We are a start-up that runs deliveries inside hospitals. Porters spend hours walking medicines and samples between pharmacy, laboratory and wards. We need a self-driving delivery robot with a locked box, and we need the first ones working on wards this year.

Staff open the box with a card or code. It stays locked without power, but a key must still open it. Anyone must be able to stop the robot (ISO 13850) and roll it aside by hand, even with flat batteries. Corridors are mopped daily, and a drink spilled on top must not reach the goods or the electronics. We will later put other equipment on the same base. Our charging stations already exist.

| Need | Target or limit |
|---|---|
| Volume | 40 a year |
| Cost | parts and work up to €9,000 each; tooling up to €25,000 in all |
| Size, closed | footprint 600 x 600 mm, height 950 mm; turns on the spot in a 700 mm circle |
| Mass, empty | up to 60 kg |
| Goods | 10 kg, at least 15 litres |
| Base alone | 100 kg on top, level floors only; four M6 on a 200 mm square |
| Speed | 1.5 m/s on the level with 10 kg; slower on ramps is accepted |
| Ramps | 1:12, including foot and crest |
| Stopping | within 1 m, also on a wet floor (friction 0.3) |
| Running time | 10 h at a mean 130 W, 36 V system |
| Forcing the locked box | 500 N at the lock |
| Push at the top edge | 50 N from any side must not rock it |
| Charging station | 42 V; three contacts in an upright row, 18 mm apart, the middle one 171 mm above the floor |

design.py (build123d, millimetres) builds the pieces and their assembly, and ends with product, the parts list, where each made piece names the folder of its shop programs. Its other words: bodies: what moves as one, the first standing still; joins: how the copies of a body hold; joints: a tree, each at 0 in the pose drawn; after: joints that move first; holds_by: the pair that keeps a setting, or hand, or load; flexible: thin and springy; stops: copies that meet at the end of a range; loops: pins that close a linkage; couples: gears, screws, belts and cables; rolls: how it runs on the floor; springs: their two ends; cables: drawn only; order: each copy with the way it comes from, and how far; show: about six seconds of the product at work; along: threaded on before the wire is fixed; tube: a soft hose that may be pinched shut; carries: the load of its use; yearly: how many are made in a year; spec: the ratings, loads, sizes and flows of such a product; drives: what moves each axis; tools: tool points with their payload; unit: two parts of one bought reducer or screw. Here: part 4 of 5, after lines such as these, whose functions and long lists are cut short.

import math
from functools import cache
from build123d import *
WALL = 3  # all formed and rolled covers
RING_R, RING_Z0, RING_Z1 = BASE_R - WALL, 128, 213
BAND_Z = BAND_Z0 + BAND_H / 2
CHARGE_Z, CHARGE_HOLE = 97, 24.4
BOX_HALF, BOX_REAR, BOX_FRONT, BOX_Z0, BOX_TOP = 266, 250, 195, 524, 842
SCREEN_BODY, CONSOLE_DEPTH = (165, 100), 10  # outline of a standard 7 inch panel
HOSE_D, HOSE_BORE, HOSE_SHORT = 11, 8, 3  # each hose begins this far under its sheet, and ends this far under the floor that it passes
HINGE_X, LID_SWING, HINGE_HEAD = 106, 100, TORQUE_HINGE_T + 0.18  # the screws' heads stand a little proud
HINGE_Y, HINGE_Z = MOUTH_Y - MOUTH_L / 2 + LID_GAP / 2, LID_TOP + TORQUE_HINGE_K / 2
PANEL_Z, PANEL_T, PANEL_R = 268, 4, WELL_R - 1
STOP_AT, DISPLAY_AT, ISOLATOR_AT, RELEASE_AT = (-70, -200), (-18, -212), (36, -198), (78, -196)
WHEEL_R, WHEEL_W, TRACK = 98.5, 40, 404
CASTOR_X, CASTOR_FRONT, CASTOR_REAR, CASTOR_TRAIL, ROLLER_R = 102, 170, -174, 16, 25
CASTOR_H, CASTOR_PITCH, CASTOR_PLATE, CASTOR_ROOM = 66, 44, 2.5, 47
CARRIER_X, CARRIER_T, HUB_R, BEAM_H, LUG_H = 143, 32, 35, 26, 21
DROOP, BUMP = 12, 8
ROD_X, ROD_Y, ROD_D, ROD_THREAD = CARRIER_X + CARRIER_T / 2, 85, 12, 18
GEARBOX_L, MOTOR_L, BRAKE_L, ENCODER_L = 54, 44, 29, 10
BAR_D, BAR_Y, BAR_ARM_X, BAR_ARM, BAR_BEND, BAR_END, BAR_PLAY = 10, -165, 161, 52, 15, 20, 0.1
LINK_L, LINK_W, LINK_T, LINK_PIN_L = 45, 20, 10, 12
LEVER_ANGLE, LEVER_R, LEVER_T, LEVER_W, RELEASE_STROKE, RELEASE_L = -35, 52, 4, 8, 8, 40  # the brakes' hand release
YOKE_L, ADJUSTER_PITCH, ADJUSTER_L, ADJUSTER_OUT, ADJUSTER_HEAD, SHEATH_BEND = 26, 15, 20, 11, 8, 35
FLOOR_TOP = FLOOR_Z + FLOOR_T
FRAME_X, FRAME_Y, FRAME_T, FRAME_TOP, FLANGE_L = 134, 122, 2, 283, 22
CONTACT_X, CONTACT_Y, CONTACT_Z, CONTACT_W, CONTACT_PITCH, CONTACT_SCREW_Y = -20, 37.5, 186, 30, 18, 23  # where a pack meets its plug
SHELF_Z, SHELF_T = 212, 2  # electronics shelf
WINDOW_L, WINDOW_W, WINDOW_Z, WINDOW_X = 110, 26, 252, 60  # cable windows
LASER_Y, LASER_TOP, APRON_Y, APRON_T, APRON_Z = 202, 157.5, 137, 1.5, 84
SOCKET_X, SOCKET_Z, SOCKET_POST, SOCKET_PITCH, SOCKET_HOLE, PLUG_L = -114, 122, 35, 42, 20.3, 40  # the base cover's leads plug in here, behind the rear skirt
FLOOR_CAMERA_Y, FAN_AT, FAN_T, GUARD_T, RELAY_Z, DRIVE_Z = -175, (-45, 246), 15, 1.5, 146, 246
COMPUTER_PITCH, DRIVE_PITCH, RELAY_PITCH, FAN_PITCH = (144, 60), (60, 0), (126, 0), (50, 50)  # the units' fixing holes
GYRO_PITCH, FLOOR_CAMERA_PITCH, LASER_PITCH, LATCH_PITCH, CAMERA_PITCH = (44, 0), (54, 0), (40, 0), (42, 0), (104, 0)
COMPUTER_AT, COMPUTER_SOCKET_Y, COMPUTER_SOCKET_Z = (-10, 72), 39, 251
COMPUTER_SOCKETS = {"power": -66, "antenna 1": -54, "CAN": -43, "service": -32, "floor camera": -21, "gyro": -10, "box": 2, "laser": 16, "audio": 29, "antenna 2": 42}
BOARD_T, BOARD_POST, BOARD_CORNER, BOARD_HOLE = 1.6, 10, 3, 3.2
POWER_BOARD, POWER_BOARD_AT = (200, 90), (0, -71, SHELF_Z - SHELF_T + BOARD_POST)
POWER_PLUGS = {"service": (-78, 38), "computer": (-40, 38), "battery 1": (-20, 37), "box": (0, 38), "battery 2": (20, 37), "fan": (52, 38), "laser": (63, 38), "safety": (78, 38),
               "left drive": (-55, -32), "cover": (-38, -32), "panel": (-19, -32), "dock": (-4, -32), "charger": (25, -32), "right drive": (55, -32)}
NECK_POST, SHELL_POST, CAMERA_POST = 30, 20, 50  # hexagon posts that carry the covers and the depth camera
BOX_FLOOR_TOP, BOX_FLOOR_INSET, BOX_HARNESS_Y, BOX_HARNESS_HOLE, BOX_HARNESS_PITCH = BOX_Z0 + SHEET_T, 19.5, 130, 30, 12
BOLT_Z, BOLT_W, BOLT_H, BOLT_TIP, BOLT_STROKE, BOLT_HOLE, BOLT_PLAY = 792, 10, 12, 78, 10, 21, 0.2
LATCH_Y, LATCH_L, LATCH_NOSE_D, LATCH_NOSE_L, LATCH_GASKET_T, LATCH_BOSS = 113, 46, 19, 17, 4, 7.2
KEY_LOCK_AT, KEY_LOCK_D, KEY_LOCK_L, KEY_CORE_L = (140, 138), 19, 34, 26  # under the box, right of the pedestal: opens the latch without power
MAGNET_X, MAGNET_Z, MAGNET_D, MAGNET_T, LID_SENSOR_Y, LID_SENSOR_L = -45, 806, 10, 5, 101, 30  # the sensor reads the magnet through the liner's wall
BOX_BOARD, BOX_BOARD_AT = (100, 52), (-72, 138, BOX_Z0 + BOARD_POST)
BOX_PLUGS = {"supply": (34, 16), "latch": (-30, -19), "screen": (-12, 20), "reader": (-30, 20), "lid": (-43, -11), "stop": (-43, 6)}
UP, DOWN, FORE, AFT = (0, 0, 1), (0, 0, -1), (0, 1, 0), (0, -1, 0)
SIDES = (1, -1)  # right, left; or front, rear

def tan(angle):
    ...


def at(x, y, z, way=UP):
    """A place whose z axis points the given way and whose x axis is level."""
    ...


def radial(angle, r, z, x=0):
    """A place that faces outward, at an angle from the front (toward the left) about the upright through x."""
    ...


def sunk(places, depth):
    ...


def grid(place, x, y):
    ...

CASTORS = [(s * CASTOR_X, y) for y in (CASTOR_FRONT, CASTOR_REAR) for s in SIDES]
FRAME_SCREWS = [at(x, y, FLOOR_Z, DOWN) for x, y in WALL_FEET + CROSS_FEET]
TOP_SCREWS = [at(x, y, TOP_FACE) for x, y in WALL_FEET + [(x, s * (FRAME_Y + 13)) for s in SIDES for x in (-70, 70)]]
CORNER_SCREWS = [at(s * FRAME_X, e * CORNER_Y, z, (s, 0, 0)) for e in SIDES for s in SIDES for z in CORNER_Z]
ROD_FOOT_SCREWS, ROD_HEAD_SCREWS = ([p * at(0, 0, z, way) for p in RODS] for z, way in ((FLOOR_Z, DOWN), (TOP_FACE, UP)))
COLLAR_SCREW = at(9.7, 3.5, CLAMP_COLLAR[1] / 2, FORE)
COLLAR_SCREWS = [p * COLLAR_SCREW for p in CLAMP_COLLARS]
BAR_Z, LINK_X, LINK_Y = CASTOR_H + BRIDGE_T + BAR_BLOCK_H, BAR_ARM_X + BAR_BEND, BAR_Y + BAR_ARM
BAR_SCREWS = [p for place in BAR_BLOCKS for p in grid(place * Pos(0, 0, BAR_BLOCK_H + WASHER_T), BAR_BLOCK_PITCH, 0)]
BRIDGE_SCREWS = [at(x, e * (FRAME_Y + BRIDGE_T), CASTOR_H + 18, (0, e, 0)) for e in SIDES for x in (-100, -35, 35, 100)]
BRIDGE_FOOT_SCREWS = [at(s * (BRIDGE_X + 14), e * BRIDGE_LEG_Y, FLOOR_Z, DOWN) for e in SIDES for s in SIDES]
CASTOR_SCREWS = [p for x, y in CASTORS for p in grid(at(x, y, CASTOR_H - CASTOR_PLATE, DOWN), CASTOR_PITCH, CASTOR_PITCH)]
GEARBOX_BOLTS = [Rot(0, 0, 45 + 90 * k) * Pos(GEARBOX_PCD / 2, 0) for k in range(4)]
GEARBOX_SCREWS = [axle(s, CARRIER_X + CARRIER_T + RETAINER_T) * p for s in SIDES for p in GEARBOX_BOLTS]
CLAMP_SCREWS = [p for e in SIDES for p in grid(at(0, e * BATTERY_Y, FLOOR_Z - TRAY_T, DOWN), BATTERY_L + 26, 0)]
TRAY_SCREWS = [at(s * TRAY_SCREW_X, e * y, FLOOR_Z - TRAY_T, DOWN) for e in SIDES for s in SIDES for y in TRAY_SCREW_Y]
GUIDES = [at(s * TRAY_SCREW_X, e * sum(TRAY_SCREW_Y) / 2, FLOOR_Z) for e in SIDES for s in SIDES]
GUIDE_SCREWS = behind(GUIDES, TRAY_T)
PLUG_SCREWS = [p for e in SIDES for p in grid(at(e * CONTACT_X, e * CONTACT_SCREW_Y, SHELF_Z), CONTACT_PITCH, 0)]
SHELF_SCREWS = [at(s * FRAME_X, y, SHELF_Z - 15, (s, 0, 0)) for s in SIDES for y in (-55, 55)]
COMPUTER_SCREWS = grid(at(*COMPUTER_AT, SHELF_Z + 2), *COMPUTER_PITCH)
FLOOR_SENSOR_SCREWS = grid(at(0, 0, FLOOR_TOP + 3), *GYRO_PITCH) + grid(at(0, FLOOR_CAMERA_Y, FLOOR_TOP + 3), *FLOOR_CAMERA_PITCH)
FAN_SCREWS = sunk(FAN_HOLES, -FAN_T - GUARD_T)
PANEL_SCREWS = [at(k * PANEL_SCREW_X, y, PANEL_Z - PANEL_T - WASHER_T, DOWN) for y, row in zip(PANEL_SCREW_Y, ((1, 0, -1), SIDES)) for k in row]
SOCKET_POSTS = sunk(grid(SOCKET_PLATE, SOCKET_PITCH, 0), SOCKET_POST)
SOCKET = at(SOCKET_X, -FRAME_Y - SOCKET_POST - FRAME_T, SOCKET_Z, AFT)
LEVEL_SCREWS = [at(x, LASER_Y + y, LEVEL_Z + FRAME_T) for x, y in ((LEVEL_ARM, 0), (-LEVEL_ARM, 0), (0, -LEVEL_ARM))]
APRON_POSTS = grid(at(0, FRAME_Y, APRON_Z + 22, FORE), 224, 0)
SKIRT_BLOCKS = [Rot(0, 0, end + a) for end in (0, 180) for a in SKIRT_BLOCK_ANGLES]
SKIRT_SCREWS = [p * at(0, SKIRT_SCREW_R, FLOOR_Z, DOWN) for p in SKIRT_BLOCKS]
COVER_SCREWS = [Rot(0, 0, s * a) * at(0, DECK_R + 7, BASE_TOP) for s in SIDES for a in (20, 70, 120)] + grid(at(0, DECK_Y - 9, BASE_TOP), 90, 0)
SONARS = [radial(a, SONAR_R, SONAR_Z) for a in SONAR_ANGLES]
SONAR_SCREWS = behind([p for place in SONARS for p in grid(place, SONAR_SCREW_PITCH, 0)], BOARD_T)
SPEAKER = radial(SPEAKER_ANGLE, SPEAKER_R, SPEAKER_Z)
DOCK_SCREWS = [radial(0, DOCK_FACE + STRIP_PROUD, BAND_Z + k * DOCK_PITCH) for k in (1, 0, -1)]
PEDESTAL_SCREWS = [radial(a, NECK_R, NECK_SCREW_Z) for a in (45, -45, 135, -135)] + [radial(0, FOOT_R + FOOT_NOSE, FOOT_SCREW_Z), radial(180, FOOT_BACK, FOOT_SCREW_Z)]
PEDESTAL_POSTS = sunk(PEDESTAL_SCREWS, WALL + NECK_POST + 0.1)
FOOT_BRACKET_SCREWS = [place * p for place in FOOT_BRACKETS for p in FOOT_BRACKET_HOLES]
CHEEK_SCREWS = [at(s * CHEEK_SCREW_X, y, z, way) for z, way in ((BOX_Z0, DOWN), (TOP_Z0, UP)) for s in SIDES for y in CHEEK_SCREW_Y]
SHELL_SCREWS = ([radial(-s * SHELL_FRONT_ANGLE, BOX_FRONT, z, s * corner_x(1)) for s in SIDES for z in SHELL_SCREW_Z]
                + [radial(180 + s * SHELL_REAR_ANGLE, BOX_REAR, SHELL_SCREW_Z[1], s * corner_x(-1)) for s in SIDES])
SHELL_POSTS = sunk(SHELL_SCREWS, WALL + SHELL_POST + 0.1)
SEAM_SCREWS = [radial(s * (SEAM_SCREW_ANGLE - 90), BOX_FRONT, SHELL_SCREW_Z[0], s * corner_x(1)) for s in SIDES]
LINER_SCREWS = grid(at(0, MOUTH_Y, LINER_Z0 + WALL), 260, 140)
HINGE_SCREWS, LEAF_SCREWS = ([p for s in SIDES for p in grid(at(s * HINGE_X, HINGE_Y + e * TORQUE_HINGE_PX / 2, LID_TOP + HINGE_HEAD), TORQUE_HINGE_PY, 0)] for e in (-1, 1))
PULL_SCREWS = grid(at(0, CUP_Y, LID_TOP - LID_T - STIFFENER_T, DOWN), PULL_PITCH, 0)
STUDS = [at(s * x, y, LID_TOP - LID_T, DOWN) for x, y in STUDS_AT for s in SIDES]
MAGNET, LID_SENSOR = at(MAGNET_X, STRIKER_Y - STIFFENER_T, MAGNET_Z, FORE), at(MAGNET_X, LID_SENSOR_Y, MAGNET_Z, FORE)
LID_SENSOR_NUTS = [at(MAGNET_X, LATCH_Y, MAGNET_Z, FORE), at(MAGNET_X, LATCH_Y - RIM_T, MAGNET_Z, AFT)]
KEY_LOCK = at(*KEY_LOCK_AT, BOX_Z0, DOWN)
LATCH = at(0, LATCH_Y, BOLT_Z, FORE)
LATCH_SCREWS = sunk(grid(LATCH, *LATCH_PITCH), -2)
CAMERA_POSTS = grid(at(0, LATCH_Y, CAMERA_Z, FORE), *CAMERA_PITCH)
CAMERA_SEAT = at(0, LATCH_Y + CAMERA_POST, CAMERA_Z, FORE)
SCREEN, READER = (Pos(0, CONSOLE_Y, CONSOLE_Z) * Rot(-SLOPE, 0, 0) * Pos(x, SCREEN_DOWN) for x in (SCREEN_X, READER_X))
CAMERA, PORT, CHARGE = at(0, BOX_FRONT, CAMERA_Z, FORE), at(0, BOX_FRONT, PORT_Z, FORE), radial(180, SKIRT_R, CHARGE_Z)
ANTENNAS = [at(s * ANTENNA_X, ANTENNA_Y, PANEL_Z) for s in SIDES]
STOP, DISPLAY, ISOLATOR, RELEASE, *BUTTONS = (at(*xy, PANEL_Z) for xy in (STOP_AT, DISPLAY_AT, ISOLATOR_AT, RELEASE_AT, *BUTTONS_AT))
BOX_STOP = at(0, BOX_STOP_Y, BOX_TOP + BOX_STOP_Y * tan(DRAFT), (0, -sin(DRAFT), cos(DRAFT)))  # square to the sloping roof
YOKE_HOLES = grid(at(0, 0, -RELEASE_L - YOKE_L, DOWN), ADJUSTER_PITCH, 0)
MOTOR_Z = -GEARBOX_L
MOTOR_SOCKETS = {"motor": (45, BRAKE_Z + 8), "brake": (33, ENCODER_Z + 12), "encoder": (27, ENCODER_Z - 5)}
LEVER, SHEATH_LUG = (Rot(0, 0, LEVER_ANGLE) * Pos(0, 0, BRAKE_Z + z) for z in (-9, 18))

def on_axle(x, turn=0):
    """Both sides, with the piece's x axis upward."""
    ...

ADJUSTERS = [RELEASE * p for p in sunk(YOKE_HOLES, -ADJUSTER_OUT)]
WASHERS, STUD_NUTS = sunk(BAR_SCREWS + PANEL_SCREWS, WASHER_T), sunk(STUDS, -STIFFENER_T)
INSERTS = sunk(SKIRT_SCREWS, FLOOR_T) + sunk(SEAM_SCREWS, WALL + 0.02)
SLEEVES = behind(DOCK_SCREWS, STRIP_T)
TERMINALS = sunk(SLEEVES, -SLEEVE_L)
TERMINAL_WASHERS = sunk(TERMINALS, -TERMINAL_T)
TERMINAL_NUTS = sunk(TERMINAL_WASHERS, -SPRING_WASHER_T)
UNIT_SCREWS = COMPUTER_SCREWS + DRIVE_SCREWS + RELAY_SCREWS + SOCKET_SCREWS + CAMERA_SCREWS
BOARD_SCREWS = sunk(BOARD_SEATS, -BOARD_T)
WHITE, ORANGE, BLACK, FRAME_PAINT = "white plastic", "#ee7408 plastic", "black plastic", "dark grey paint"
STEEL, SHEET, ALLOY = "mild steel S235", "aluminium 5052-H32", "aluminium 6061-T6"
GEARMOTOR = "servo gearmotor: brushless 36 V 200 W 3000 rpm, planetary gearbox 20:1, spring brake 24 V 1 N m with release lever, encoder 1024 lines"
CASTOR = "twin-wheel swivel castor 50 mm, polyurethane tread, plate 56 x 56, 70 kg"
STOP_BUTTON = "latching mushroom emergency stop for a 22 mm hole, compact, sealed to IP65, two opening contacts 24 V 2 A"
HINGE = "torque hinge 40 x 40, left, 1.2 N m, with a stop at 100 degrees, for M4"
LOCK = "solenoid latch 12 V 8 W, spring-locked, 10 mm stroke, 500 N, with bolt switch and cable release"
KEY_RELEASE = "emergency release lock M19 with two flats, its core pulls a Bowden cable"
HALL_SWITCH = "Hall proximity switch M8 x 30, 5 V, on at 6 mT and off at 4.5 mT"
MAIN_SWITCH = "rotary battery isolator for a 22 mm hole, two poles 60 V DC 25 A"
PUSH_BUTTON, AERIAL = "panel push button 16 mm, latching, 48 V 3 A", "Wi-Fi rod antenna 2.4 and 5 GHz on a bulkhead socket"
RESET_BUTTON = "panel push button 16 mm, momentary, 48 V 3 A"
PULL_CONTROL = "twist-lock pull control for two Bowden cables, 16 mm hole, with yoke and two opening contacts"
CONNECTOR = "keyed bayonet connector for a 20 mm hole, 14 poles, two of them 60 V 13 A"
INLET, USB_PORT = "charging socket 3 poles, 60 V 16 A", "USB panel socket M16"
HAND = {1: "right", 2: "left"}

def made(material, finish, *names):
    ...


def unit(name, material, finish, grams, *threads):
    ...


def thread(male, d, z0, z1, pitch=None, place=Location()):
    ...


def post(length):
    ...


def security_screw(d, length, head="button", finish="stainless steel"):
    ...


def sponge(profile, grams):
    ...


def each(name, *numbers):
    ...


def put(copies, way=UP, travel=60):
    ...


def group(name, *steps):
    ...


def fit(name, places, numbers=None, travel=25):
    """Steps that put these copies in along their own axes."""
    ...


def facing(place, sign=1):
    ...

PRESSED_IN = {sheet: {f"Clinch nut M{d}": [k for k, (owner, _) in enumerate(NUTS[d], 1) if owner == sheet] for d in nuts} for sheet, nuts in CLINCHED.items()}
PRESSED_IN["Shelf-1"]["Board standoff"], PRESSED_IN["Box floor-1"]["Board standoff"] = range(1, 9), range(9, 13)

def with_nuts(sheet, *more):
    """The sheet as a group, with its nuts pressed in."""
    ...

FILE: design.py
def drive_order(k):
    s, hand = SIDES[k - 1], HAND[k]
    out, inward, pair = (s, 0, 0), (-s, 0, 0), (2 * k - 1, 2 * k)
    motor = [f"{n}-{k}" for n in ("Gearbox case", "Gearbox output", "Gearbox input", "Motor stator", "Motor rotor", "Brake body", "Brake lever", "Brake disc", "Encoder case", "Encoder disc")]
    return [
        group(f"{hand} shaft", put(f"Wheel shaft-{k}"), [put([f"Bearing inner ring-{b}", f"Bearing outer ring-{b}"], out, 80) for b in pair]),
        group(f"{hand} drive", put(f"Wheel carrier-{k}"), put(each("Ball bush", 4 * k - 3, 4 * k - 1), DOWN), put(each("Ball bush", 4 * k - 2, 4 * k)),  # a rod keeps each pair in line while it sets
              put(f"@{hand} shaft", out), put(f"Bearing retainer-{k}", out), put(motor, inward), fit("Gearbox screw", GEARBOX_SCREWS, range(4 * k - 3, 4 * k + 1), 50), put(each("Spring seat", *pair))),
        put(each("Droop buffer", *pair)), put(f"@{hand} drive", out, 260), put(each("Guide rod", *pair), UP, 260), *fit("Rod screw", ROD_FOOT_SCREWS, pair), put(each("Spring", *pair), UP, 160),
        *[step for n in pair for step in (group(f"cap {n}", put(f"Spring cap-{n}"), put(f"Buffer-{n}", DOWN)), put(f"@cap {n}", UP, 150))],
        put(each("Clamp collar", *pair), UP, 110), *fit("Collar screw", COLLAR_SCREWS, pair), put(f"Drop link-{k}", out), put(f"Link pin-{k}", out),
        put(f"Wheel spacer-{k}", out), put(f"Wheel key-{k}", UP, 20),
        group(f"{hand} wheel", put(f"Wheel disc-{k}"), put(f"Tyre-{k}", out)),  # the tyre is cured onto its disc in the mould
        put(f"@{hand} wheel", out, 90),
        put(f"End washer-{k}", out), put(f"Hub screw-{k}", out),
    ]


def bridge_order(name, k):
    castors = (2 * k - 1, 2 * k)
    return [
        with_nuts(f"{name}-1", [put([f"Castor {n}-{c}" for n in ("plate", "fork", "roller")], DOWN, 80) for c in castors], fit("Castor screw", CASTOR_SCREWS, range(8 * k - 7, 8 * k + 1))),
        {"put": [f"@{name.lower()} 1"], "path": [[0, 0, 70], [0, SIDES[k - 1] * 150, 0]]},
        *fit("Bridge screw", BRIDGE_SCREWS, range(4 * k - 3, 4 * k + 1)), *fit("Bridge foot screw", BRIDGE_FOOT_SCREWS, castors),
    ]


def battery_order(k):
    clamps = (2 * k - 1, 2 * k)
    return [
        *[with_nuts(f"Battery clamp-{c}") for c in clamps],
        group(f"pack {k}", put(f"Battery tray-{k}"), put(f"Battery pad-{2 * k - 1}"), put(f"Battery-{k}"), put(f"Battery pad-{2 * k}"), [put(f"@battery clamp {c}", UP, 190) for c in clamps],
              fit("Clamp screw", CLAMP_SCREWS, clamps), fit("Guide pin", GUIDES, clamps), fit("Guide screw", GUIDE_SCREWS, clamps)),
        put(f"@pack {k}", DOWN, 200), *fit("Tray screw", TRAY_SCREWS, range(4 * k - 3, 4 * k + 1)),
    ]


def skirt_order(name, k, *more):
    blocks = range(3 * k - 2, 3 * k + 1)
    return [
        *[group(f"skirt block {b}", put(f"Skirt block-{b}"), put(f"Insert-{b}", DOWN)) for b in blocks],
        group(name.lower(), put(f"{name}-1"), [put(f"@skirt block {b}", Plane(SKIRT_BLOCKS[b - 1]).y_dir * -1) for b in blocks], *more),
        put("@" + name.lower(), (0, SIDES[k - 1], 0), 200), *fit("Cover screw", SKIRT_SCREWS, blocks),
    ]


# Service: on a lift table, packs and castors come out from below; the skirts come off by themselves and free the wheels, the brake cables' adjusters and the base cover's plug.
# The front pedestal cover frees fuses, plugs, power board and the laser's levelling screws. The box shells come off with the security key.
# The box lifts off whole after the four screws under the liner's plugs. The base cover then lifts over column and panel, which stays on the frame with its cables, and frees the drive units.
# The brake cables are hooked on their levers before the shelf goes in, and into the release as the top plate comes down.
ORDER = [
    with_nuts("Floor plate-1"), put("@floor plate 1"), put(["Inertial unit-1", "Floor camera-1"]), *fit("Sensor screw", FLOOR_SENSOR_SCREWS),
    with_nuts("Side wall-1"), with_nuts("Side wall-2"), put("@side wall 1"), put("@side wall 2"),
    with_nuts("Front member-1", put("Edge trim-1", FORE)), with_nuts("Rear member-1", put("Edge trim-2", AFT)), put("@front member 1", FORE), put("@rear member 1", UP, 270),
    *fit("Frame screw", FRAME_SCREWS), *fit("Corner screw", CORNER_SCREWS), *bridge_order("Front bridge", 1), *bridge_order("Rear bridge", 2),
    put(each("Bar block", 1, 2)), put("Anti roll bar-1"), put(each("Bar block", 3, 4)), *fit("Washer", WASHERS, range(1, 5)), *fit("Bar screw", BAR_SCREWS),
    *drive_order(1), *drive_order(2),
    with_nuts("Shelf-1", put("Edge trim-3"), put(each("Battery plug", 1, 2), DOWN), fit("Plug screw", PLUG_SCREWS),
              put(["Power board-1", "Computer-1"]), fit("Board screw", BOARD_SCREWS, range(1, 9)), fit("Unit screw", COMPUTER_SCREWS)),
    put("@shelf 1", UP, 110), *fit("Shelf screw", SHELF_SCREWS), put(each("Servo drive", 1, 2), UP, 80), put("Safety relay-1", AFT), *fit("Socket post", SOCKET_POSTS),
    group("sockets", put("Socket plate-1"), put("Harness socket-1", AFT), put("Harness socket nut-1", FORE)), put("@sockets", AFT),
    *fit("Unit screw", UNIT_SCREWS, range(5, 13)), put("Fan-1", FORE), put("Fan guard-1", FORE), *fit("Fan screw", FAN_SCREWS),
    *fit("Apron post", APRON_POSTS), put("Laser apron-1", FORE, 130), put(each("Laser screw", 1, 2), FORE),
    with_nuts("Laser plate-1", put("Laser scanner-1", DOWN), put(each("Laser screw", 5, 6)), fit("Level spring", LEVEL_SCREWS), put("Laser bracket-1"), fit("Level screw", LEVEL_SCREWS)),
    {"put": ["@laser plate 1"], "path": [[0, 0, 16], [0, 130, 0]]}, put(each("Laser screw", 3, 4), FORE),
    group("panel", put("Rear panel-1"), put(["Emergency stop body-1", "Emergency stop head-1"]), put(["Isolator body-1", "Isolator knob-1"]), put(["Release body-1", "Release knob-1"]),
          put(["Status display-1", "Push button-1", "Reset button-1", "Drain spigot-3", *each("Antenna", 1, 2)]),
          put(["Emergency stop nut-1", "Isolator nut-1", "Button nut-1", "Reset button nut-1", "Release nut-1", *each("Antenna nut", 1, 2)], DOWN),
          put(["Emergency stop contacts-1", "Isolator contacts-1", "Release yoke-1"], DOWN), put(each("Adjuster nut", 1, 2), DOWN), put(each("Cable adjuster", 1, 2), DOWN)),
    group("top", put("Top plate-1"), put("Window kerb-1"), put(each("Panel spacer", *range(1, 6)), DOWN), put("@panel", DOWN, 170), fit("Washer", WASHERS, range(5, 10)), fit("Panel screw", PANEL_SCREWS, travel=30)),
    put("@top", UP, 120), *fit("Top screw", TOP_SCREWS), *fit("Rod screw", ROD_FOOT_SCREWS + ROD_HEAD_SCREWS, range(5, 9)), put("Panel hose-1", DOWN, 250), *battery_order(1), *battery_order(2),
    group("dock", put("Dock block-1"), fit("Dock contact", DOCK_SCREWS), fit("Contact screw", DOCK_SCREWS), fit("Contact sleeve", SLEEVES),
          fit("Ring terminal", TERMINALS), fit("Contact washer", TERMINAL_WASHERS), fit("Contact nut", TERMINAL_NUTS)),
    group("ring", put("Band ring-1"), put("@dock", AFT), put(each("Light band", 1, 2), UP, 90), put("Lamp strip-1", (-1, 0, 0)), put("Lamp strip-2", (1, 0, 0))),
    group("well", put("Panel well-1"), put("Panel gasket-1", DOWN)),
    group("base cover", put("Base cover-1"), put("Foot seal-1"), put("@well", DOWN, 90),
          [put(f"{n}-{k + 1}", facing(p, -1)) for k, p in enumerate(SONARS) for n in ("Sonar holder", "Sonar")], fit("Sonar screw", SONAR_SCREWS),
          put("Speaker holder-1", facing(SPEAKER, -1)), put("Speaker-1", facing(SPEAKER, -1)), put("@ring", DOWN, 90)),
    put("@base cover", UP, 310), *fit("Cover screw", SKIRT_SCREWS + COVER_SCREWS, range(7, 15)),
    {"put": ["Harness plug-1"], "path": [[0, -16, 0], [0, 0, -12], [0, -90, 0]]},
    *skirt_order("Front skirt", 1, put("Slot rib-1", AFT)), *skirt_order("Rear skirt", 2, put("Charging socket-1", AFT), put("Charging socket nut-1", FORE)),
    with_nuts("Column half-1"), with_nuts("Column half-2"), put("@column half 1"), put("@column half 2"), put(each("Column screw", 1, 2, 3, 4)),

    with_nuts("Foot bracket-1"), with_nuts("Foot bracket-2"), put("@foot bracket 1"), put("@foot bracket 2"), *fit("Bracket screw", FOOT_BRACKET_SCREWS), *fit("Pedestal post", PEDESTAL_POSTS),
    group("rear pedestal", put("Pedestal rear-1"), put(each("Pedestal seal", 1, 2), FORE)), {"put": ["@rear pedestal"], "path": [[0, -5, 0], [0, 0, 260]]}, put("Pedestal front-1", FORE, 260), *fit("Pedestal screw", PEDESTAL_SCREWS),
    with_nuts("Box cheek-1"), with_nuts("Box cheek-2"),
    with_nuts("Box floor-1", put("Grommet-1"), put("@box cheek 1"), put("@box cheek 2"), fit("Cheek screw", CHEEK_SCREWS, range(1, 5)), put("Box board-1"), fit("Board screw", BOARD_SCREWS, range(9, 13)),
              put("Liner pad-1", UP, 310), put("Liner-1", UP, 310), fit("Liner screw", LINER_SCREWS), put(["Key lock body-1", "Key lock core-1"], DOWN), put("Key lock nut-1"), put(each("Box hose", 1, 2), UP, 310)),
    put("@box floor 1"), put(each("Column screw", 5, 6, 7, 8), UP, 330), put(each("Liner plug", 1, 2, 3, 4), UP, 330),
    group("striker", put("Lid stiffener-1"), put("Magnet-1", AFT, 10)),
    with_nuts("Lid-1", fit("Weld stud", STUDS), put("@striker", DOWN), fit("Stud nut", STUD_NUTS), put("Lid pull-1"), fit("Pull screw", PULL_SCREWS)),
    with_nuts("Box rim-1", put("Liner gasket-1", DOWN, 140), put("Latch gasket-1", DOWN, 110), put("Box top-1"), put("Top seal-1"), put("Lid gasket-1"),
              put("Lid sensor-1", FORE), fit("Lid sensor nut", LID_SENSOR_NUTS, travel=20),
              {**put("@lid 1"), "turn": {"at": [0, HINGE_Y, HINGE_Z], "axis": [1, 0, 0], "angle": 60}}, [put([f"Hinge {n}-{k}" for n in ("base", "leaf", "pin")]) for k in (1, 2)],
              fit("Hinge screw", HINGE_SCREWS, travel=30), fit("Leaf screw", LEAF_SCREWS)),
    {"put": ["@box rim 1"], "path": [[0, 6, 0], [0, 0, 260]]}, *fit("Cheek screw", CHEEK_SCREWS, range(5, 9)), put(each("Drain spigot", 1, 2)),
    put(["Latch body-1", "Latch bolt-1", "Latch release-1"], FORE), *fit("Latch screw", LATCH_SCREWS), *fit("Shell post", SHELL_POSTS),
    *fit("Camera post", CAMERA_POSTS), put("Depth camera-1", FORE), *fit("Unit screw", UNIT_SCREWS, (13, 14)),
    *[group(f"seam block {k}", put(f"Seam block-{k}"), fit("Insert", INSERTS, [k + 6])) for k in (1, 2)],
    group("rear shell", put("Box rear-1"), put(["Emergency stop body-2", "Emergency stop head-2"], facing(BOX_STOP)),
          put("Emergency stop nut-2", facing(BOX_STOP, -1)), put("Emergency stop contacts-2", facing(BOX_STOP, -1)), put("Box band-1", AFT, 100), put("@seam block 1", FORE), put("@seam block 2", FORE), put(each("Box seal", 1, 2), FORE)), put("@rear shell", AFT, 300),
    group("front shell", put("Box front-1"), put(["Touch screen-1", "Card reader-1"], facing(SCREEN)), put(["Camera window-1", "Service port-1"], FORE), put("Service port nut-1", AFT)),
    put("@front shell", FORE, 260), *fit("Shell screw", SHELL_SCREWS + SEAM_SCREWS),
]


def lead(d, finish, *points, start="frame", bend=None):
    """A cable along straight runs, with each corner rounded; up to the end of its first bend it moves with the body start."""
    points = [Vector(p) for p in points]
    runs = [b - a for a, b in zip(points, points[1:])]
    needs = [0, *((bend or 4 * d) * tan(a.get_angle(b) / 2) for a, b in zip(runs, runs[1:])), 0]
    shares = [min(1, (run.length - 1) / (a + b or 1)) for run, a, b in zip(runs, needs, needs[1:])]
    through = [[start, points[0], runs[0]]]
    for k in range(1, len(runs)):
        reach = needs[k] * min(shares[k - 1], shares[k])
        body = start if k == 1 else "frame"
        through += [[body, points[k] - runs[k - 1].normalized() * reach, runs[k - 1]], [body, points[k] + runs[k].normalized() * reach, runs[k]]]
    through.append(["frame", points[-1], runs[-1]])
    return {"d": d, "finish": f"{finish} rubber", "through": [[body, [round(v, 2) for v in p], [round(v, 3) for v in way.normalized()]] for body, p, way in through]}


def down_to(x, y, z, height):
    return (x, y, height), (x, y, z)


def to_power(plug, height, aside=(0, 0)):
    x, y = (a + b + c for a, b, c in zip(POWER_BOARD_AT, POWER_PLUGS[plug], aside))
    return down_to(x, y, POWER_BOARD_AT[2] + BOARD_T + 8, height)


def to_computer(socket, height=300):
    """The lead bends in the column, over 30 mm of straight plug."""
    return down_to(COMPUTER_SOCKETS[socket], COMPUTER_SOCKET_Y, COMPUTER_SOCKET_Z, height)


def to_box(plug, height):
    x, y = BOX_PLUGS[plug]
    return down_to(BOX_BOARD_AT[0] + x, BOX_BOARD_AT[1] + y, BOX_BOARD_AT[2] + BOARD_T + 8, height)


def to_screen(x, y, out=40, place=SCREEN):
    return spot(place, x, y, -out), spot(place, x, y, -CONSOLE_DEPTH)


def to_plug(x, y, out, height=48):
    """Down behind the harness plug, and into its back."""
    return spot(SOCKET, x, height, PLUG_L + out), spot(SOCKET, x, y, PLUG_L + out), spot(SOCKET, x, y, PLUG_L)


def from_socket(x, y, out):
    return spot(SOCKET, x, y, -12), spot(SOCKET, x, y, -12 - out)


def at_isolator(x, z):
    """Into one of its four terminals, from the front."""
    return spot(ISOLATOR, x, 34, z), spot(ISOLATOR, x, 18, z)


def from_relay(x, height):
    return down_to(x, -FRAME_Y - 12, RELAY_Z + 49.5, height)[::-1]


def harness(side, height):
    """Up the column and through the grommet."""
    x = side * BOX_HARNESS_PITCH / 2
    return (x, BOX_HARNESS_Y - 10, 465), (x, BOX_HARNESS_Y, 500), (x, BOX_HARNESS_Y, height)


def along_cover(r, z, *angles):
    """Tied to the inside of the base cover, outside all that the cover is lowered over."""
    return [spot(radial(a, r, z)) for a in angles]


def spot(place, x=0, y=0, z=0):
    return tuple((place * Pos(x, y, z)).position)


def bowden(sheath, first, last):
    """A lined sheath, and the wire that runs through it."""
    return [sheath, {"d": 1.5, "finish": "steel", "through": [first, *sheath["through"], last]}]


def drive_cables(k):
    s, place, hand = SIDES[k - 1], on_axle(CARRIER_X)[k - 1], HAND[k]
    socket = lambda name, out=0: spot(place, MOTOR_SOCKETS[name][0] + out, 0, MOTOR_SOCKETS[name][1])
    lug = lambda z: spot(place * SHEATH_LUG, LEVER_R, 0, z)
    face, upper, lower, carrier = s * DRIVE_FACE, DRIVE_Z + 8, DRIVE_Z - 10, f"{hand} carrier"
    x, y, _ = seat = spot(ADJUSTERS[k - 1], z=2)
    tail = [(146, -88, 224), (154, -160, 142)] if s > 0 else [(-146, -84, 234), (-146, -178, 156), (-20, -196, 142)]
    sheath = lead(5, "black", lug(LEVER_T), (s * 146, *lug(0)[1:]), *tail, (x, y, 142), seat, start=carrier, bend=SHEATH_BEND)
    return [
        lead(6, "orange", socket("motor"), socket("motor", 14), (s * 66, s * -10, 180), (s * 47, 0, 202), (s * 47, 0, upper), (face, 0, upper), start=carrier),
        lead(3, "red", socket("brake"), socket("brake", 16), (s * 40, s * -16, 170), (s * 34, -6, 198), (s * 34, -6, lower), (face, -6, lower), start=carrier),
        lead(4, "grey", socket("encoder"), socket("encoder", 18), (s * 16, s * 14, 166), (s * 34, 6, 198), (s * 34, 6, lower), (face, 6, lower), start=carrier),
        lead(6, "red", *to_power(f"{hand} drive", 272)[::-1], (s * 68, -60, 268), (s * 68, -24, upper), (face, -24, upper)),
        lead(3, "yellow", *from_relay(s * 49, 246), (s * 49, -112, 246), (s * 86, -100, 248), (s * 86, -24, lower), (face, -24, lower)),
        *bowden(sheath, [f"{hand} brake lever", spot(place * LEVER, LEVER_R, 0, LEVER_T / 2), (s, 0, 0)], ["release knob", spot(RELEASE, z=-24), UP]),
    ]


def pack_cables(k):
    """Minus and thermistor go straight to the board; plus goes by way of one pole of the isolator."""
    e, lane, pole, plug = SIDES[k - 1], 1 + 6 * k, 20 * k - 30, f"battery {k}"
    x, y, z = e * CONTACT_X, e * (CONTACT_SCREW_Y - 5), CONTACT_Z + 11
    return [
        lead(5, "black", (x, y, z), (x, -4 * e, z), (x, 6, 280), *to_power(plug, 280, (0, 2.5))),
        lead(4, "red", (x / 2, y, z), (x / 2, -4 * e, z), (x / 2, -4 * e, 258), (lane, -22, 258), (lane, -142, 258), *at_isolator(pole, -22)),
        lead(4, "red", *at_isolator(pole, -40)[::-1], (lane, -142, 251), (lane, -72, 251), *to_power(plug, 251, (0, -2.5))),
    ]


DRIVE_FACE = FRAME_X - FRAME_T - 28
CABLES = [
    *drive_cables(1), *drive_cables(2), *pack_cables(1), *pack_cables(2),
    # Inside the frame
    lead(4, "black", *to_power("computer", 300)[::-1], *to_computer("power")),
    lead(3, "grey", *to_power("service", 245)[::-1], (-78, -8, 245), (-78, -8, 318), *to_computer("service", 318)),
    lead(3, "yellow", *from_relay(33, 260), (33, -92, 260), (50, -70, 250), *to_power("safety", 250)),
    lead(3, "violet", (-DRIVE_FACE, 24, DRIVE_Z + 8), (-84, 24, DRIVE_Z + 8), (-84, 60, 296), *to_computer("CAN", 296)),
    lead(3, "violet", (-DRIVE_FACE, 24, DRIVE_Z - 10), (-80, 20, DRIVE_Z - 10), (80, 20, DRIVE_Z - 10), (DRIVE_FACE, 24, DRIVE_Z - 10)),
    lead(3, "grey", (0, 16, FLOOR_TOP + 6), (0, 36, FLOOR_TOP + 6), (0, 36, 140), (-3, 6, 190), (-3, 6, 296), *to_computer("gyro", 296)),
    lead(4, "blue", (0, FLOOR_CAMERA_Y - 25, FLOOR_TOP + 18), (0, FLOOR_CAMERA_Y - 45, FLOOR_TOP + 18), (-30, FLOOR_CAMERA_Y - 30, 90), (-48, -160, 205), (-40, -152, 258), (-30, -120, 259), (-30, -80, 262),
         (-26, -40, 300), *to_computer("floor camera")),
    lead(5, "blue", (42, LASER_Y + 8, LASER_TOP - 22), (76, LASER_Y + 8, LASER_TOP - 22), (70, 175, WINDOW_Z + 4), (70, 90, WINDOW_Z + 4), (62, 76, 304), *to_computer("laser", 304)),
    lead(4, "black", (42, LASER_Y - 8, LASER_TOP - 22), (86, LASER_Y - 8, LASER_TOP - 22), (82, 170, WINDOW_Z), (82, 80, WINDOW_Z), (70, 30, 272), *to_power("laser", 272)),
    lead(2, "red", (FAN_AT[0] + 30, FRAME_Y + 8, FAN_AT[1] + 12), (FAN_AT[0] + 42, FRAME_Y + 12, FAN_AT[1] + 12), (22, FRAME_Y + 18, 258), (22, 100, 258), (58, 70, 266), (58, 20, 266), *to_power("fan", 266)),
    lead(5, "red", spot(CHARGE, z=-28), spot(CHARGE, z=-58), (90, -195, CHARGE_Z + 10), (90, -160, 150), (62, -150, 200), (58, -150, 250), *to_power("charger", 250)),
    # From the socket
    lead(5, "red", *from_socket(4, -4, 16), (-82, -131, 128), (-78, -150, 200), (-4, -150, 200), (-4, -146, 248), *to_power("dock", 248)),
    lead(4, "grey", *from_socket(2, 3, 14), (-89, -133, 136), (-84, -132, 232), (-40, -140, 250), *to_power("cover", 250)),
    lead(3, "grey", *from_socket(-4, 4, 19), (-96, -127, 140), (-92, -138, 240), (-24, -144, 257), (-22, -90, 259), (20, -60, 296), *to_computer("audio", 296)),
    # Panel
    lead(3, "yellow", spot(STOP, 0, 18, -42), spot(STOP, 0, 50, -42), *from_relay(-33, 216)[::-1]),
    lead(2, "yellow", spot(RELEASE, 0, 10, -46), spot(RELEASE, 0, 30, -46), *from_relay(17, 212)[::-1]),
    lead(2, "yellow", spot(BUTTONS[1], z=-26), spot(BUTTONS[1], z=-48), *from_relay(-17, 216)[::-1]),
    lead(2, "red", spot(BUTTONS[0], z=-26), spot(BUTTONS[0], z=-38), (-21, -150, 244), *to_power("panel", 246, (-2, 0))),
    lead(2, "grey", spot(DISPLAY, z=-14), spot(DISPLAY, z=-30), (-16, -150, 249), *to_power("panel", 249, (2, 0))),
    *[lead(2.5, "black", spot(p, z=-12), spot(p, z=-80), (s * 100, -168, 195), (s * 100, -156, 252), (s * 46, -142, 257), (s * 46, -96, 257), (s * 46, -80, 306), *to_computer(f"antenna {k}", 306))
      for p, s, k in zip(ANTENNAS, SIDES, (2, 1))],
    # Base cover
    *[lead(3.5, colour, spot(terminal, 14, 0, 2.1), spot(terminal, 44, 0, 2.1), *along_cover(257, 192 + 4 * k, *range(32, 145, 18)), *to_plug(4 * k, -5, 22, 54 + 5 * k))
      for terminal, colour, k in zip(TERMINALS, ("red", "yellow", "black"), (1, 0, -1))],
    lead(3, "grey", spot(SPEAKER, 0, -11, -9), spot(SPEAKER, 0, -46, -9), *along_cover(250, 197, *range(55, 145, 17)), *to_plug(0, 0, 16, 68)),
    *[lead(3, "grey", spot(SONARS[k], 0, -6, -3), spot(SONARS[k], 0, -30, -3), *along_cover(246, 204, *range(135 + 45 * k - 15 * (k - 1), 180, -15 * (k - 1))), spot(SONARS[1], 9 * (k - 1), -30, -3), spot(SONARS[1], 9 * (k - 1), -6, -3))
      for k in (0, 2)],
    lead(3, "grey", spot(SONARS[1], 0, -6, -3), spot(SONARS[1], 0, -44, -3), *along_cover(246, 192, 164), *to_plug(0, 5, 12)),
    lead(3, "white", *along_cover(RING_R - WALL - 2, BAND_Z, 141), *along_cover(255, BAND_Z - 18, 147), *to_plug(-5, 0, 16)[1:]),
    lead(3, "white", *along_cover(RING_R - WALL - 2, BAND_Z, 219), *along_cover(254, BAND_Z + 12, 200, 182, 164), *to_plug(5, 0, 16)),
    # Box
    lead(5, "black", *to_power("box", 330)[::-1], *harness(-1, 575), *to_box("supply", 575)),
    lead(5, "blue", *to_computer("box", 330)[::-1], *harness(1, 600), (-150, 130, 620), (-150, 135, 720), *to_screen(-30, 10, 50)),
    lead(3, "red", *to_box("screen", 580)[::-1], (-100, 170, 586), (-165, 150, 600), (-165, 150, 740), *to_screen(-50, 10)),
    lead(3, "grey", *to_box("reader", 640)[::-1], (140, 150, 620), (140, 150, 740), *to_screen(0, 10, place=READER)),
    lead(3, "red", *to_box("latch", 600)[::-1], (0, 124, 700), (0, 128, BOLT_Z - 13)),
    lead(3, "blue", spot(CAMERA_SEAT, -30), spot(CAMERA_SEAT, -30, 0, -25), (30, 138, 650), (110, 138, 650), (110, 138, 750), *to_screen(65, 10)),
    lead(3, "grey", spot(LID_SENSOR, z=LID_SENSOR_L), spot(LID_SENSOR, z=LID_SENSOR_L + 14), (MAGNET_X, 145, 760), (-112, 143, 612), *to_box("lid", 580)),
    *bowden(lead(4, "black", spot(LATCH, z=LATCH_L), spot(LATCH, z=LATCH_L + 21), (8, 176, 742), (*KEY_LOCK_AT, 690), spot(KEY_LOCK, z=-KEY_LOCK_L), bend=20),
            ["latch release", spot(LATCH, z=LATCH_L - 3 - BOLT_STROKE), FORE], ["key core", spot(KEY_LOCK, z=-KEY_CORE_L), DOWN]),
    lead(3, "blue", spot(PORT, z=-20), spot(PORT, z=-42), (-15, 153, 750), *to_screen(30, 10, 35)),
    lead(3, "yellow", spot(BOX_STOP, 0, 18, -42), spot(BOX_STOP, 0, 38, -42), (0, -154, 548), (-188, -154, 548), (-188, 104, 548), *to_box("stop", 566)),
]

product = {
    "name": "Hospital delivery robot with a lockable box",
    "yearly": 40,
    "pieces": {
        **made(STEEL, FRAME_PAINT, "Floor plate", "Side wall", "Front member", "Rear member", "Front bridge", "Rear bridge", "Laser bracket", "Laser plate"),
        **made(STEEL, "zinc steel", "Battery tray", "Battery clamp", "Bearing retainer", "Box rim"),
        **made(SHEET, "aluminium", "Shelf", "Column half", "Foot bracket", "Box cheek", "Fan guard", "Socket plate", "Lid stiffener"),
        **made(SHEET, "white paint", "Laser apron", "Box floor", "Lid"),
        **made(SHEET, "grey paint", "Rear panel"),
        **made(ALLOY, "black anodised aluminium", "Top plate", "Wheel carrier"),
        **made(ALLOY, "aluminium", "Spring cap"),
        **made(ALLOY, "grey anodised aluminium", "Wheel disc"),
        **made("steel C45", "blackened steel", "Wheel shaft", "Wheel spacer", "End washer"),
        **made("stainless steel 304", "stainless steel", "Anti roll bar"),
        **made("acetal (POM)", WHITE, "Spring seat", "Bar block", "Drop link"),
        **made("spring steel", "blackened steel", "Spring"),
        **made("rubber NR", "black rubber", "Tyre", "Buffer", "Droop buffer"),
        **made("rubber EPDM", "black rubber", "Battery pad"),
        **made("foam", "light grey rubber", "Lid gasket", "Liner gasket", "Latch gasket", "Panel gasket"),  # soft: 8 kPa at a third of its height
        **made("ABS", WHITE, "Base cover", "Band ring", "Front skirt", "Rear skirt", "Pedestal front", "Pedestal rear", "Box rear", "Box front", "Box top", "Drain spigot", "Slot rib", "Liner pad"),
        **made("acrylic", ORANGE, "Light band", "Box band"),
        **made("acrylic", BLACK, "Camera window"),
        **made("HDPE", WHITE, "Liner"),
        **made("PA12", WHITE, "Skirt block", "Sonar holder", "Seam block"),
        **made("PA12", BLACK, "Speaker holder", "Dock block", "Lid pull", "Panel well"),
        **made("copper", "gold", "Dock contact"),
        **made("FR4", "green", "Power board", "Box board"),
        "Gearbox case": unit(GEARMOTOR, "steel", "blackened steel", 720, *[thread(False, 5, 0, -14, place=p) for p in GEARBOX_BOLTS]),
        "Gearbox output": unit(GEARMOTOR, "steel", "steel", 260),
        "Gearbox input": unit(GEARMOTOR, "steel", "steel", 90),
        "Motor stator": unit(GEARMOTOR, "aluminium", "aluminium", 620),
        "Motor rotor": unit(GEARMOTOR, "steel", "steel", 280),
        "Brake body": unit(GEARMOTOR, "steel", "zinc steel", 305),
        "Brake lever": unit(GEARMOTOR, "steel", "zinc steel", 16),
        "Brake disc": unit(GEARMOTOR, "aluminium", BLACK, 25),
        "Encoder case": unit(GEARMOTOR, "PA6", BLACK, 25),
        "Encoder disc": unit(GEARMOTOR, "aluminium", "aluminium", 4),
        "Castor plate": unit(CASTOR, "stainless steel 304", "stainless steel", 100),
        "Castor fork": unit(CASTOR, "stainless steel 304", "blackened steel", 110),
        "Castor roller": unit(CASTOR, "polyurethane", "dark grey rubber", 70),
        "Bearing outer ring": {"bought": "BEARING 6004"},
        "Bearing inner ring": {"bought": "BEARING 6004"},
        "Ball bush": unit("sealed linear ball bush LM12UU, 12 x 21 x 30, 410 N", "bearing steel 100Cr6", "steel", 32),
        "Guide rod": unit(f"hardened linear shaft 12 h6 x {FRAME_TOP - FLOOR_TOP}, both ends tapped M6", "hardened shaft steel", "chrome", 215,
                          thread(False, 6, 0, ROD_THREAD), thread(False, 6, FRAME_TOP - FLOOR_TOP, FRAME_TOP - FLOOR_TOP - ROD_THREAD)),
        "Clamp collar": unit("slit clamping collar 12 x 28 x 11, for M4", "steel C45", "blackened steel", 38, thread(False, 4, -4.3, -13, place=COLLAR_SCREW)),
        "Wheel key": unit("parallel key DIN 6885 A 6 x 6 x 16", "steel C45", "steel", 4),
        "Link pin": unit("shoulder screw ISO 7379 10 x 12, M8", "alloy steel 42CrMo4", "blackened steel", 22, thread(True, 8, 0, -13)),
        "Edge trim": {**unit("grommet strip for 2 mm sheet", "rubber EPDM", "black rubber", 5), "flexible": True},
        "Battery": unit("lithium-ion pack 36 V 20 Ah, with protection board, thermistor and 20 A fuse", "ABS", "dark blue plastic", 4800),
        "Battery plug": unit("floating blind-mate plug, two poles 60 V 30 A and two for the thermistor", "PA6", BLACK, 25, *[thread(False, 4, 0, -9, place=p) for p in sunk(PLUG_SCREWS[:2], SHELF_T)]),
        "Ring terminal": unit("bare ring terminal 2.5 mm2, M3", "copper", "nickel", 1),
        "Grommet": unit("split rubber grommet for a 30 mm hole, two cables of 5 mm, 3 mm panel", "rubber EPDM", "black rubber", 5),
        "Liner plug": unit("closed rubber grommet for a 14 mm hole, 3 mm panel", "rubber EPDM", "light grey rubber", 0.8),
        "Top seal": unit("self-adhesive EPDM foam tape 1.5 x 10", "foam", "light grey rubber", 3),
        "Box seal": sponge("T profile 12 x 4, cut to length", 3),
        "Pedestal seal": sponge("T profile 12 x 4, cut to length", 3),
        "Foot seal": sponge("L profile 10 x 4.5, cut to length", 12),
        "Window kerb": sponge("strip 15 x 2, cut to length", 8),
        **{name: {**unit(f"silicone hose {HOSE_BORE} x {HOSE_D}, cut to length", "silicone", "clear", grams), "tube": HOSE_D} for name, grams in (("Box hose", 16), ("Panel hose", 12))},
        "Panel spacer": unit(f"aluminium round spacer M4 x {FRAME_TOP - PANEL_Z}, plain, outside 8", "aluminium 6061-T6", "aluminium", 1.45),
        "Weld stud": unit("weld stud ISO 13918 PT M4 x 10, AlMg3", SHEET, "aluminium", 0.4, thread(True, 4, 2, 10)),
        "Stud nut": unit("flange nut M4, smooth, class 8, zinc plated", "steel, class 8", "zinc steel", 1.5, thread(False, 4, 0, 4.6)),
        "Guide pin": unit("tapered locating pin 6 x 18, tapped M3", "stainless steel 303", "stainless steel", 2.6, thread(False, 3, 0, 7)),
        "Level spring": unit("compression spring 1 x 8, 15 free, 7.4 N/mm, ground ends", "spring steel", "steel", 0.8),
        "Contact sleeve": unit("brass spacer 6 x 3.2 x 10", "brass C360", "nickel", 1.7),
        "Contact washer": unit("spring lock washer DIN 127 B M3", "spring steel", "zinc steel", 0.1),
        "Harness socket": unit(CONNECTOR, "PA6", BLACK, 12, thread(True, 20, 0, -12, 1)),
        "Harness socket nut": unit(CONNECTOR, "PA6", BLACK, 2, thread(False, 20, 0, 4, 1)),
        "Harness plug": unit(CONNECTOR, "PA6", BLACK, 20),
        "Computer": unit("embedded computer 9 to 48 V 45 W, with Wi-Fi, CAN, audio amplifier and solid-state drive", "aluminium", "black paint", 750),
        "Servo drive": unit("servo drive 48 V, 8 A rated and 20 A peak, CAN, with quick-stop input, safe torque off and 24 V brake output", "aluminium", "blue paint", 150, *[thread(False, 4, 0, -8, place=p) for p in grid(at(0, 0, 0, DOWN), *DRIVE_PITCH)]),
        "Safety relay": unit("safety relay 24 V, two channels, monitored reset, two instant and two delayed contacts 6 A, signal contact", "PA6", "yellow plastic", 220),
        "Fan": unit("fan 60 x 15, 12 V 1.5 W", "PBT-GF30", BLACK, 35),
        "Inertial unit": unit("six-axis inertial unit, USB 5 V", "aluminium", "red paint", 25),
        "Floor camera": unit("floor camera with ring light, USB 5 V 3 W", "aluminium", "black paint", 90),
        "Laser scanner": unit("laser scanner 25 m, 270 degrees, 12 V 4 W, Ethernet", "PC", BLACK, 250, *[thread(False, 4, 0, -8, place=p) for p in grid(Location(), *LASER_PITCH)]),
        "Sonar": unit("ultrasonic ranger 1 m, 5 V, I2C", "FR4", BLACK, 9),
        "Speaker": unit("speaker 40 mm, 8 ohm 3 W", "steel", BLACK, 22),
        "Lamp strip": {**unit("adhesive RGB LED strip 5 V 1.2 W, four lamps", "PET", WHITE, 8), "flexible": True},
        "Emergency stop body": unit(STOP_BUTTON, "PA6", BLACK, 14, thread(True, 22, -0.5, -14, 1.5)),
        "Emergency stop head": unit(STOP_BUTTON, "PA6", "red plastic", 12),
        "Emergency stop nut": unit(STOP_BUTTON, "PA6", "grey plastic", 4, thread(False, 22, 0, 6, 1.5)),
        "Emergency stop contacts": unit(STOP_BUTTON, "PA6", "grey plastic", 28),
        "Isolator body": unit(MAIN_SWITCH, "PA6", BLACK, 14, thread(True, 22, -PANEL_T, -20, 1.5)),
        "Isolator knob": unit(MAIN_SWITCH, "PA6", "grey plastic", 8),
        "Isolator nut": unit(MAIN_SWITCH, "PA6", "grey plastic", 4, thread(False, 22, 0, 6, 1.5)),
        "Isolator contacts": unit(MAIN_SWITCH, "PA6", "grey plastic", 70, thread(False, 22, -15, -20, 1.5)),
        "Status display": unit("touch status display 1.5 inch, 5 V, I2C", "glass", BLACK, 25),
        "Push button": unit(PUSH_BUTTON, "stainless steel 304", "stainless steel", 14, thread(True, 16, 0, -26, 1)),
        "Button nut": unit(PUSH_BUTTON, "brass C360", "nickel", 3, thread(False, 16, 0, 3, 1)),
        "Reset button": unit(RESET_BUTTON, "stainless steel 304", "stainless steel", 14, thread(True, 16, 0, -26, 1)),
        "Reset button nut": unit(RESET_BUTTON, "brass C360", "nickel", 3, thread(False, 16, 0, 3, 1)),
        "Release body": unit(PULL_CONTROL, "brass C360", "nickel", 45, thread(True, 16, 0, -RELEASE_L, 1)),
        "Release knob": unit(PULL_CONTROL, "stainless steel 304", "stainless steel", 40),
        "Release nut": unit(PULL_CONTROL, "brass C360", "nickel", 3, thread(False, 16, 0, 3, 1)),
        "Release yoke": unit(PULL_CONTROL, "aluminium", "aluminium", 35, thread(False, 16, 8 - RELEASE_L, -RELEASE_L, 1), *[thread(False, 6, 0, -10, place=p) for p in YOKE_HOLES]),
        "Cable adjuster": unit("Bowden cable adjuster M6 x 20", "brass C360", "nickel", 6, thread(True, 6, 0, -ADJUSTER_L)),
        "Antenna": unit(AERIAL, "TPE", BLACK, 18, thread(True, 6, 0, -12, 0.75)),
        "Antenna nut": unit(AERIAL, "brass C360", "brass", 0.4, thread(False, 6, 0, 2, 0.75)),
        "Charging socket": unit(INLET, "PA6", BLACK, 35, thread(True, 24, 0, -28, 1)),
        "Charging socket nut": unit(INLET, "PA6", BLACK, 4, thread(False, 24, 0, 4, 1)),
        "Service port": unit(USB_PORT, "PA6", BLACK, 10, thread(True, 16, 0, -20, 1)),
        "Service port nut": unit(USB_PORT, "PA6", BLACK, 2, thread(False, 16, 0, 3, 1)),
        "Touch screen": unit("touch screen 7 inch, 12 V 5 W, USB-C, with USB hub", "glass", BLACK, 320),
        "Card reader": unit("NFC reader with keypad, 5 V 0.5 W", "PC", BLACK, 80),
        "Depth camera": unit("depth camera, USB 5 V 2 W", "PC", BLACK, 110),
        "Hinge base": unit(HINGE, "zinc die-cast", "black paint", 32.5),
        "Hinge leaf": unit(HINGE, "zinc die-cast", "black paint", 26.6),
        "Hinge pin": unit(HINGE, "stainless steel 303", "stainless steel", 6),
        "Latch body": unit(LOCK, "steel", "zinc steel", 130),
        "Latch bolt": unit(LOCK, "steel", "steel", 25),
        "Latch release": unit(LOCK, "steel", "steel", 2),
        "Key lock body": unit(KEY_RELEASE, "zinc die-cast", "chrome", 45, thread(True, KEY_LOCK_D, 0, -KEY_LOCK_L, 1)),
        "Key lock core": unit(KEY_RELEASE, "brass C360", "nickel", 24),
        "Key lock nut": unit(KEY_RELEASE, "brass C360", "nickel", 3, thread(False, KEY_LOCK_D, 0, 3, 1)),
        "Lid sensor": unit(HALL_SWITCH, "brass C360", "nickel", 9, thread(True, 8, 0, LID_SENSOR_L, 1)),
        "Lid sensor nut": unit(HALL_SWITCH, "brass C360", "nickel", 3, thread(False, 8, 0, 4, 1)),
        "Apron post": post(APRON_Y - FRAME_Y),
        "Socket post": post(SOCKET_POST),
        "Camera post": post(CAMERA_POST),
        "Pedestal post": post(NECK_POST),
        "Shell post": post(SHELL_POST),
        # Hub, gearbox, rod, bar, panel, castor, tray, guide, hinge and latch screws, the link pins and the stud nuts go in with medium threadlocker; the leaf screws with thread sealant
        "Hub screw": {"bought": "ISO7380 M8x20", "finish": "blackened steel"},
        "Pedestal screw": {"bought": "ISO7380 M4x10", "finish": "stainless steel"},
        **{name: security_screw(4, length, "countersunk", "blackened steel") for name, length in (("Hinge screw", 25), ("Leaf screw", 12))},
        "Shell screw": security_screw(4, 10),
        "Latch screw": security_screw(4, 8),
        "Cheek screw": security_screw(5, 10),
        **{name: {"bought": standard} for standard, names in {
            "CLINCH M6": ["Clinch nut M6"], "CLINCH M5": ["Clinch nut M5"], "CLINCH M4": ["Clinch nut M4"], "INSERT M4x8": ["Insert"], "STANDOFF M3x10": ["Board standoff"],
            "ISO7380 M6x10": ["Frame screw", "Bridge foot screw", "Column screw"], "ISO7380 M6x12": ["Top screw"], "ISO7380 M6x16": ["Rod screw"], "ISO7380 M4x25": ["Bar screw", "Panel screw"],
            "ISO7380 M5x8": ["Clamp screw", "Tray screw", "Corner screw", "Bridge screw", "Castor screw"], "ISO7380 M5x10": ["Bracket screw"],
            "ISO7380 M4x6": ["Laser screw"], "ISO7380 M4x8": ["Sensor screw", "Shelf screw", "Unit screw", "Plug screw"],
            "ISO7380 M4x10": ["Cover screw"], "ISO7380 M4x12": ["Liner screw"], "ISO7380 M4x20": ["Fan screw", "Level screw"], "ISO7380 M3x8": ["Board screw", "Guide screw"],
            "ISO4762 M4x12": ["Collar screw"], "ISO4762 M5x45": ["Gearbox screw"], "ISO7089 M4": ["Washer"], "ISO4035 M6": ["Adjuster nut"], f"MAGNET {MAGNET_D}x{MAGNET_T}": ["Magnet"], "ISO10642 M3x20": ["Contact screw"], "ISO4032 M3": ["Contact nut"],
            "TAPPING 2.2x6.5": ["Sonar screw"], "TAPPING 2.9x9.5": ["Pull screw"]}.items() for name in names},
    },
    "bodies": {
        "frame": [],
        **{f"{hand} carrier": [f"{n}-{k}" for n in ("Wheel carrier", "Link pin", "Bearing retainer", "Gearbox case", "Motor stator", "Brake body", "Encoder case")]
           + [c for n in ("Spring seat", "Bearing outer ring") for c in each(n, 2 * k - 1, 2 * k)] + [c for n in ("Ball bush", "Gearbox screw") for c in each(n, *range(4 * k - 3, 4 * k + 1))] for k, hand in HAND.items()},
        "anti-roll bar": ["Anti roll bar-1"],
        **{f"{hand} link": [f"Drop link-{k}"] for k, hand in HAND.items()},
        **{f"{hand} wheel": [f"{n}-{k}" for n in ("Wheel shaft", "Gearbox output", "Wheel key", "Wheel spacer", "Wheel disc", "Tyre", "End washer", "Hub screw")]
           + each("Bearing inner ring", 2 * k - 1, 2 * k) for k, hand in HAND.items()},
        **{f"{hand} rotor": [f"{n}-{k}" for n in ("Motor rotor", "Gearbox input", "Brake disc", "Encoder disc")] for k, hand in HAND.items()},
        **{f"castor {n} {k}": [f"Castor {n}-{k}"] for k in range(1, 5) for n in ("fork", "roller")},
        "lid": ["Lid-1", "Lid stiffener-1", "Lid pull-1", "Magnet-1", *each("Pull screw", 1, 2), *each("Hinge leaf", 1, 2), *each("Leaf screw", 1, 2, 3, 4),
                *each("Clinch nut M4", *PRESSED_IN["Lid-1"]["Clinch nut M4"]), *each("Weld stud", *range(1, 7)), *each("Stud nut", *range(1, 7))],
        **{f"{hand} brake lever": [f"Brake lever-{k}"] for k, hand in HAND.items()},
        "release knob": ["Release knob-1"],
        "bolt": ["Latch bolt-1"],
        "latch release": ["Latch release-1"],
        "key core": ["Key lock core-1"],
        "isolator knob": ["Isolator knob-1"],
        "stop button": ["Emergency stop head-1"],
        "box stop button": ["Emergency stop head-2"],
    },
    "joins": [
        *[[f"{name}-{k}", sheet, "press"] for sheet, nuts in PRESSED_IN.items() for name, ks in nuts.items() for k in ks],
        *[[f"{name}-{b}", f"{seat}-{(b + 1) // 2}", "press"] for b in range(1, 5)
          for name, seat in (("Bearing outer ring", "Wheel carrier"), ("Bearing inner ring", "Wheel shaft"))],
        *[[f"Ball bush-{b}", f"Wheel carrier-{(b + 3) // 4}", "glue"] for b in range(1, 9)],
        *[join for n in range(1, 5) for join in ([f"Droop buffer-{n}", "Floor plate-1", "glue"], [f"Buffer-{n}", f"Spring cap-{n}", "glue"], [f"Clamp collar-{n}", f"Guide rod-{n}", "clamp"])],
        *[[f"Weld stud-{k}", "Lid-1", "weld"] for k in range(1, 7)],
        ["Drain spigot-3", "Rear panel-1", "glue"], ["Panel hose-1", "Drain spigot-3", "press"],
        *[[f"Insert-{k}", f"Skirt block-{k}", "press"] for k in range(1, 7)],  # all inserts are melted in with a hot tip
        *[[f"Skirt block-{k}", "Front skirt-1" if k < 4 else "Rear skirt-1", "glue"] for k in range(1, 7)],
        *[[f"Sonar holder-{k}", "Base cover-1", "glue"] for k in range(1, 4)],
        *[join for k in (1, 2) for join in (
            [f"Tyre-{k}", f"Wheel disc-{k}", "overmould"], [f"Drain spigot-{k}", "Box rim-1", "glue"], [f"Box hose-{k}", f"Drain spigot-{k}", "press"],
            [f"Box seal-{k}", "Box rear-1", "glue"], [f"Pedestal seal-{k}", "Pedestal rear-1", "glue"],
            [f"Battery pad-{2 * k - 1}", f"Battery tray-{k}", "glue"], [f"Battery pad-{2 * k}", f"Battery-{k}", "glue"],
            [f"Light band-{k}", "Band ring-1", "glue"], [f"Lamp strip-{k}", "Band ring-1", "glue"],
            [f"Insert-{k + 6}", f"Seam block-{k}", "press"], [f"Seam block-{k}", "Box rear-1", "glue"])],
        *[[a + "-1", b + "-1", "glue"] for a, b in (
            ("Band ring", "Base cover"), ("Dock block", "Band ring"), ("Speaker holder", "Base cover"), ("Speaker", "Speaker holder"), ("Status display", "Rear panel"),
            ("Box band", "Box rear"), ("Box top", "Box rim"), ("Lid gasket", "Box top"), ("Touch screen", "Box front"), ("Card reader", "Box front"), ("Camera window", "Box front"),
            ("Liner gasket", "Box rim"), ("Latch gasket", "Box rim"), ("Slot rib", "Front skirt"), ("Top seal", "Box top"), ("Panel well", "Base cover"), ("Panel gasket", "Panel well"),
            ("Foot seal", "Base cover"), ("Window kerb", "Top plate"), ("Lid pull", "Lid"), ("Magnet", "Lid stiffener"))],
    ],

    "joints": [
        *[joint for (k, hand), s in zip(HAND.items(), SIDES) for joint in (
            {"name": f"{hand} suspension", "type": "slide", "on": "frame", "moves": f"{hand} carrier", "at": [s * ROD_X, 0, WHEEL_R], "axis": [0, 0, 1], "range": [-DROOP, BUMP]},
            {"name": f"{hand} link", "type": "hinge", "on": f"{hand} carrier", "moves": f"{hand} link", "at": [s * (LINK_X + LINK_T / 2), LINK_Y, BAR_Z + LINK_L], "axis": [1, 0, 0]},
            {"name": f"{hand} wheel", "type": "hinge", "on": f"{hand} carrier", "moves": f"{hand} wheel", "at": [s * TRACK / 2, 0, WHEEL_R], "axis": [-1, 0, 0]},
            {"name": f"{hand} rotor", "type": "hinge", "on": f"{hand} carrier", "moves": f"{hand} rotor", "at": [s * (CARRIER_X + MOTOR_Z - MOTOR_L / 2), 0, WHEEL_R], "axis": [-1, 0, 0]})],
        {"name": "anti-roll bar", "type": "hinge", "on": "frame", "moves": "anti-roll bar", "at": [0, BAR_Y, BAR_Z], "axis": [1, 0, 0]},
        *[joint for k, (x, y) in enumerate(CASTORS, 1) for joint in (
            {"name": f"swivel {k}", "type": "hinge", "on": "frame", "moves": f"castor fork {k}", "at": [x, y, CASTOR_H - 7], "axis": [0, 0, 1]},
            {"name": f"roller {k}", "type": "hinge", "on": f"castor fork {k}", "moves": f"castor roller {k}", "at": [x, y + CASTOR_TRAIL, ROLLER_R], "axis": [-1, 0, 0]})],
        {"name": "latch", "type": "slide", "on": "frame", "moves": "bolt", "at": [0, LATCH_Y, BOLT_Z], "axis": [0, 1, 0], "range": [0, BOLT_STROKE]},
        {"name": "key release", "type": "slide", "on": "frame", "moves": "key core", "at": [*KEY_LOCK_AT, BOX_Z0], "axis": [0, 0, -1], "range": [0, BOLT_STROKE], "holds_by": ["Key lock body-1", "Key lock core-1"]},
        {"name": "latch release", "type": "slide", "on": "frame", "moves": "latch release", "at": [0, LATCH_Y + LATCH_L / 2, BOLT_Z], "axis": [0, 1, 0]},
        {"name": "isolator", "type": "hinge", "on": "frame", "moves": "isolator knob", "at": [*ISOLATOR_AT, PANEL_Z], "axis": [0, 0, 1], "range": [0, 90], "holds_by": ["Isolator body-1", "Isolator knob-1"]},
        {"name": "lid", "type": "hinge", "on": "frame", "moves": "lid", "at": [0, HINGE_Y, HINGE_Z], "axis": [1, 0, 0], "range": [0, LID_SWING], "after": {"latch": BOLT_STROKE},
         "holds_by": ["Hinge base-1", "Hinge leaf-1"]},
        {"name": "brake release", "type": "slide", "on": "frame", "moves": "release knob", "at": [*RELEASE_AT, PANEL_Z], "axis": [0, 0, 1], "range": [0, RELEASE_STROKE],
         "holds_by": ["Release body-1", "Release knob-1"]},
        *[{"name": f"{hand} brake lever", "type": "hinge", "on": f"{hand} carrier", "moves": f"{hand} brake lever", "at": list(spot(place * LEVER)), "axis": list(-Plane(place * LEVER).y_dir)}
          for hand, place in zip(HAND.values(), on_axle(CARRIER_X))],
        {"name": "emergency stop", "type": "slide", "on": "frame", "moves": "stop button", "at": [*STOP_AT, PANEL_Z], "axis": [0, 0, -1], "range": [0, 5],
         "holds_by": ["Emergency stop body-1", "Emergency stop head-1"]},
        {"name": "box emergency stop", "type": "slide", "on": "frame", "moves": "box stop button", "at": list(spot(BOX_STOP)), "axis": list(facing(BOX_STOP, -1)), "range": [0, 5],
         "holds_by": ["Emergency stop body-2", "Emergency stop head-2"]},
    ],
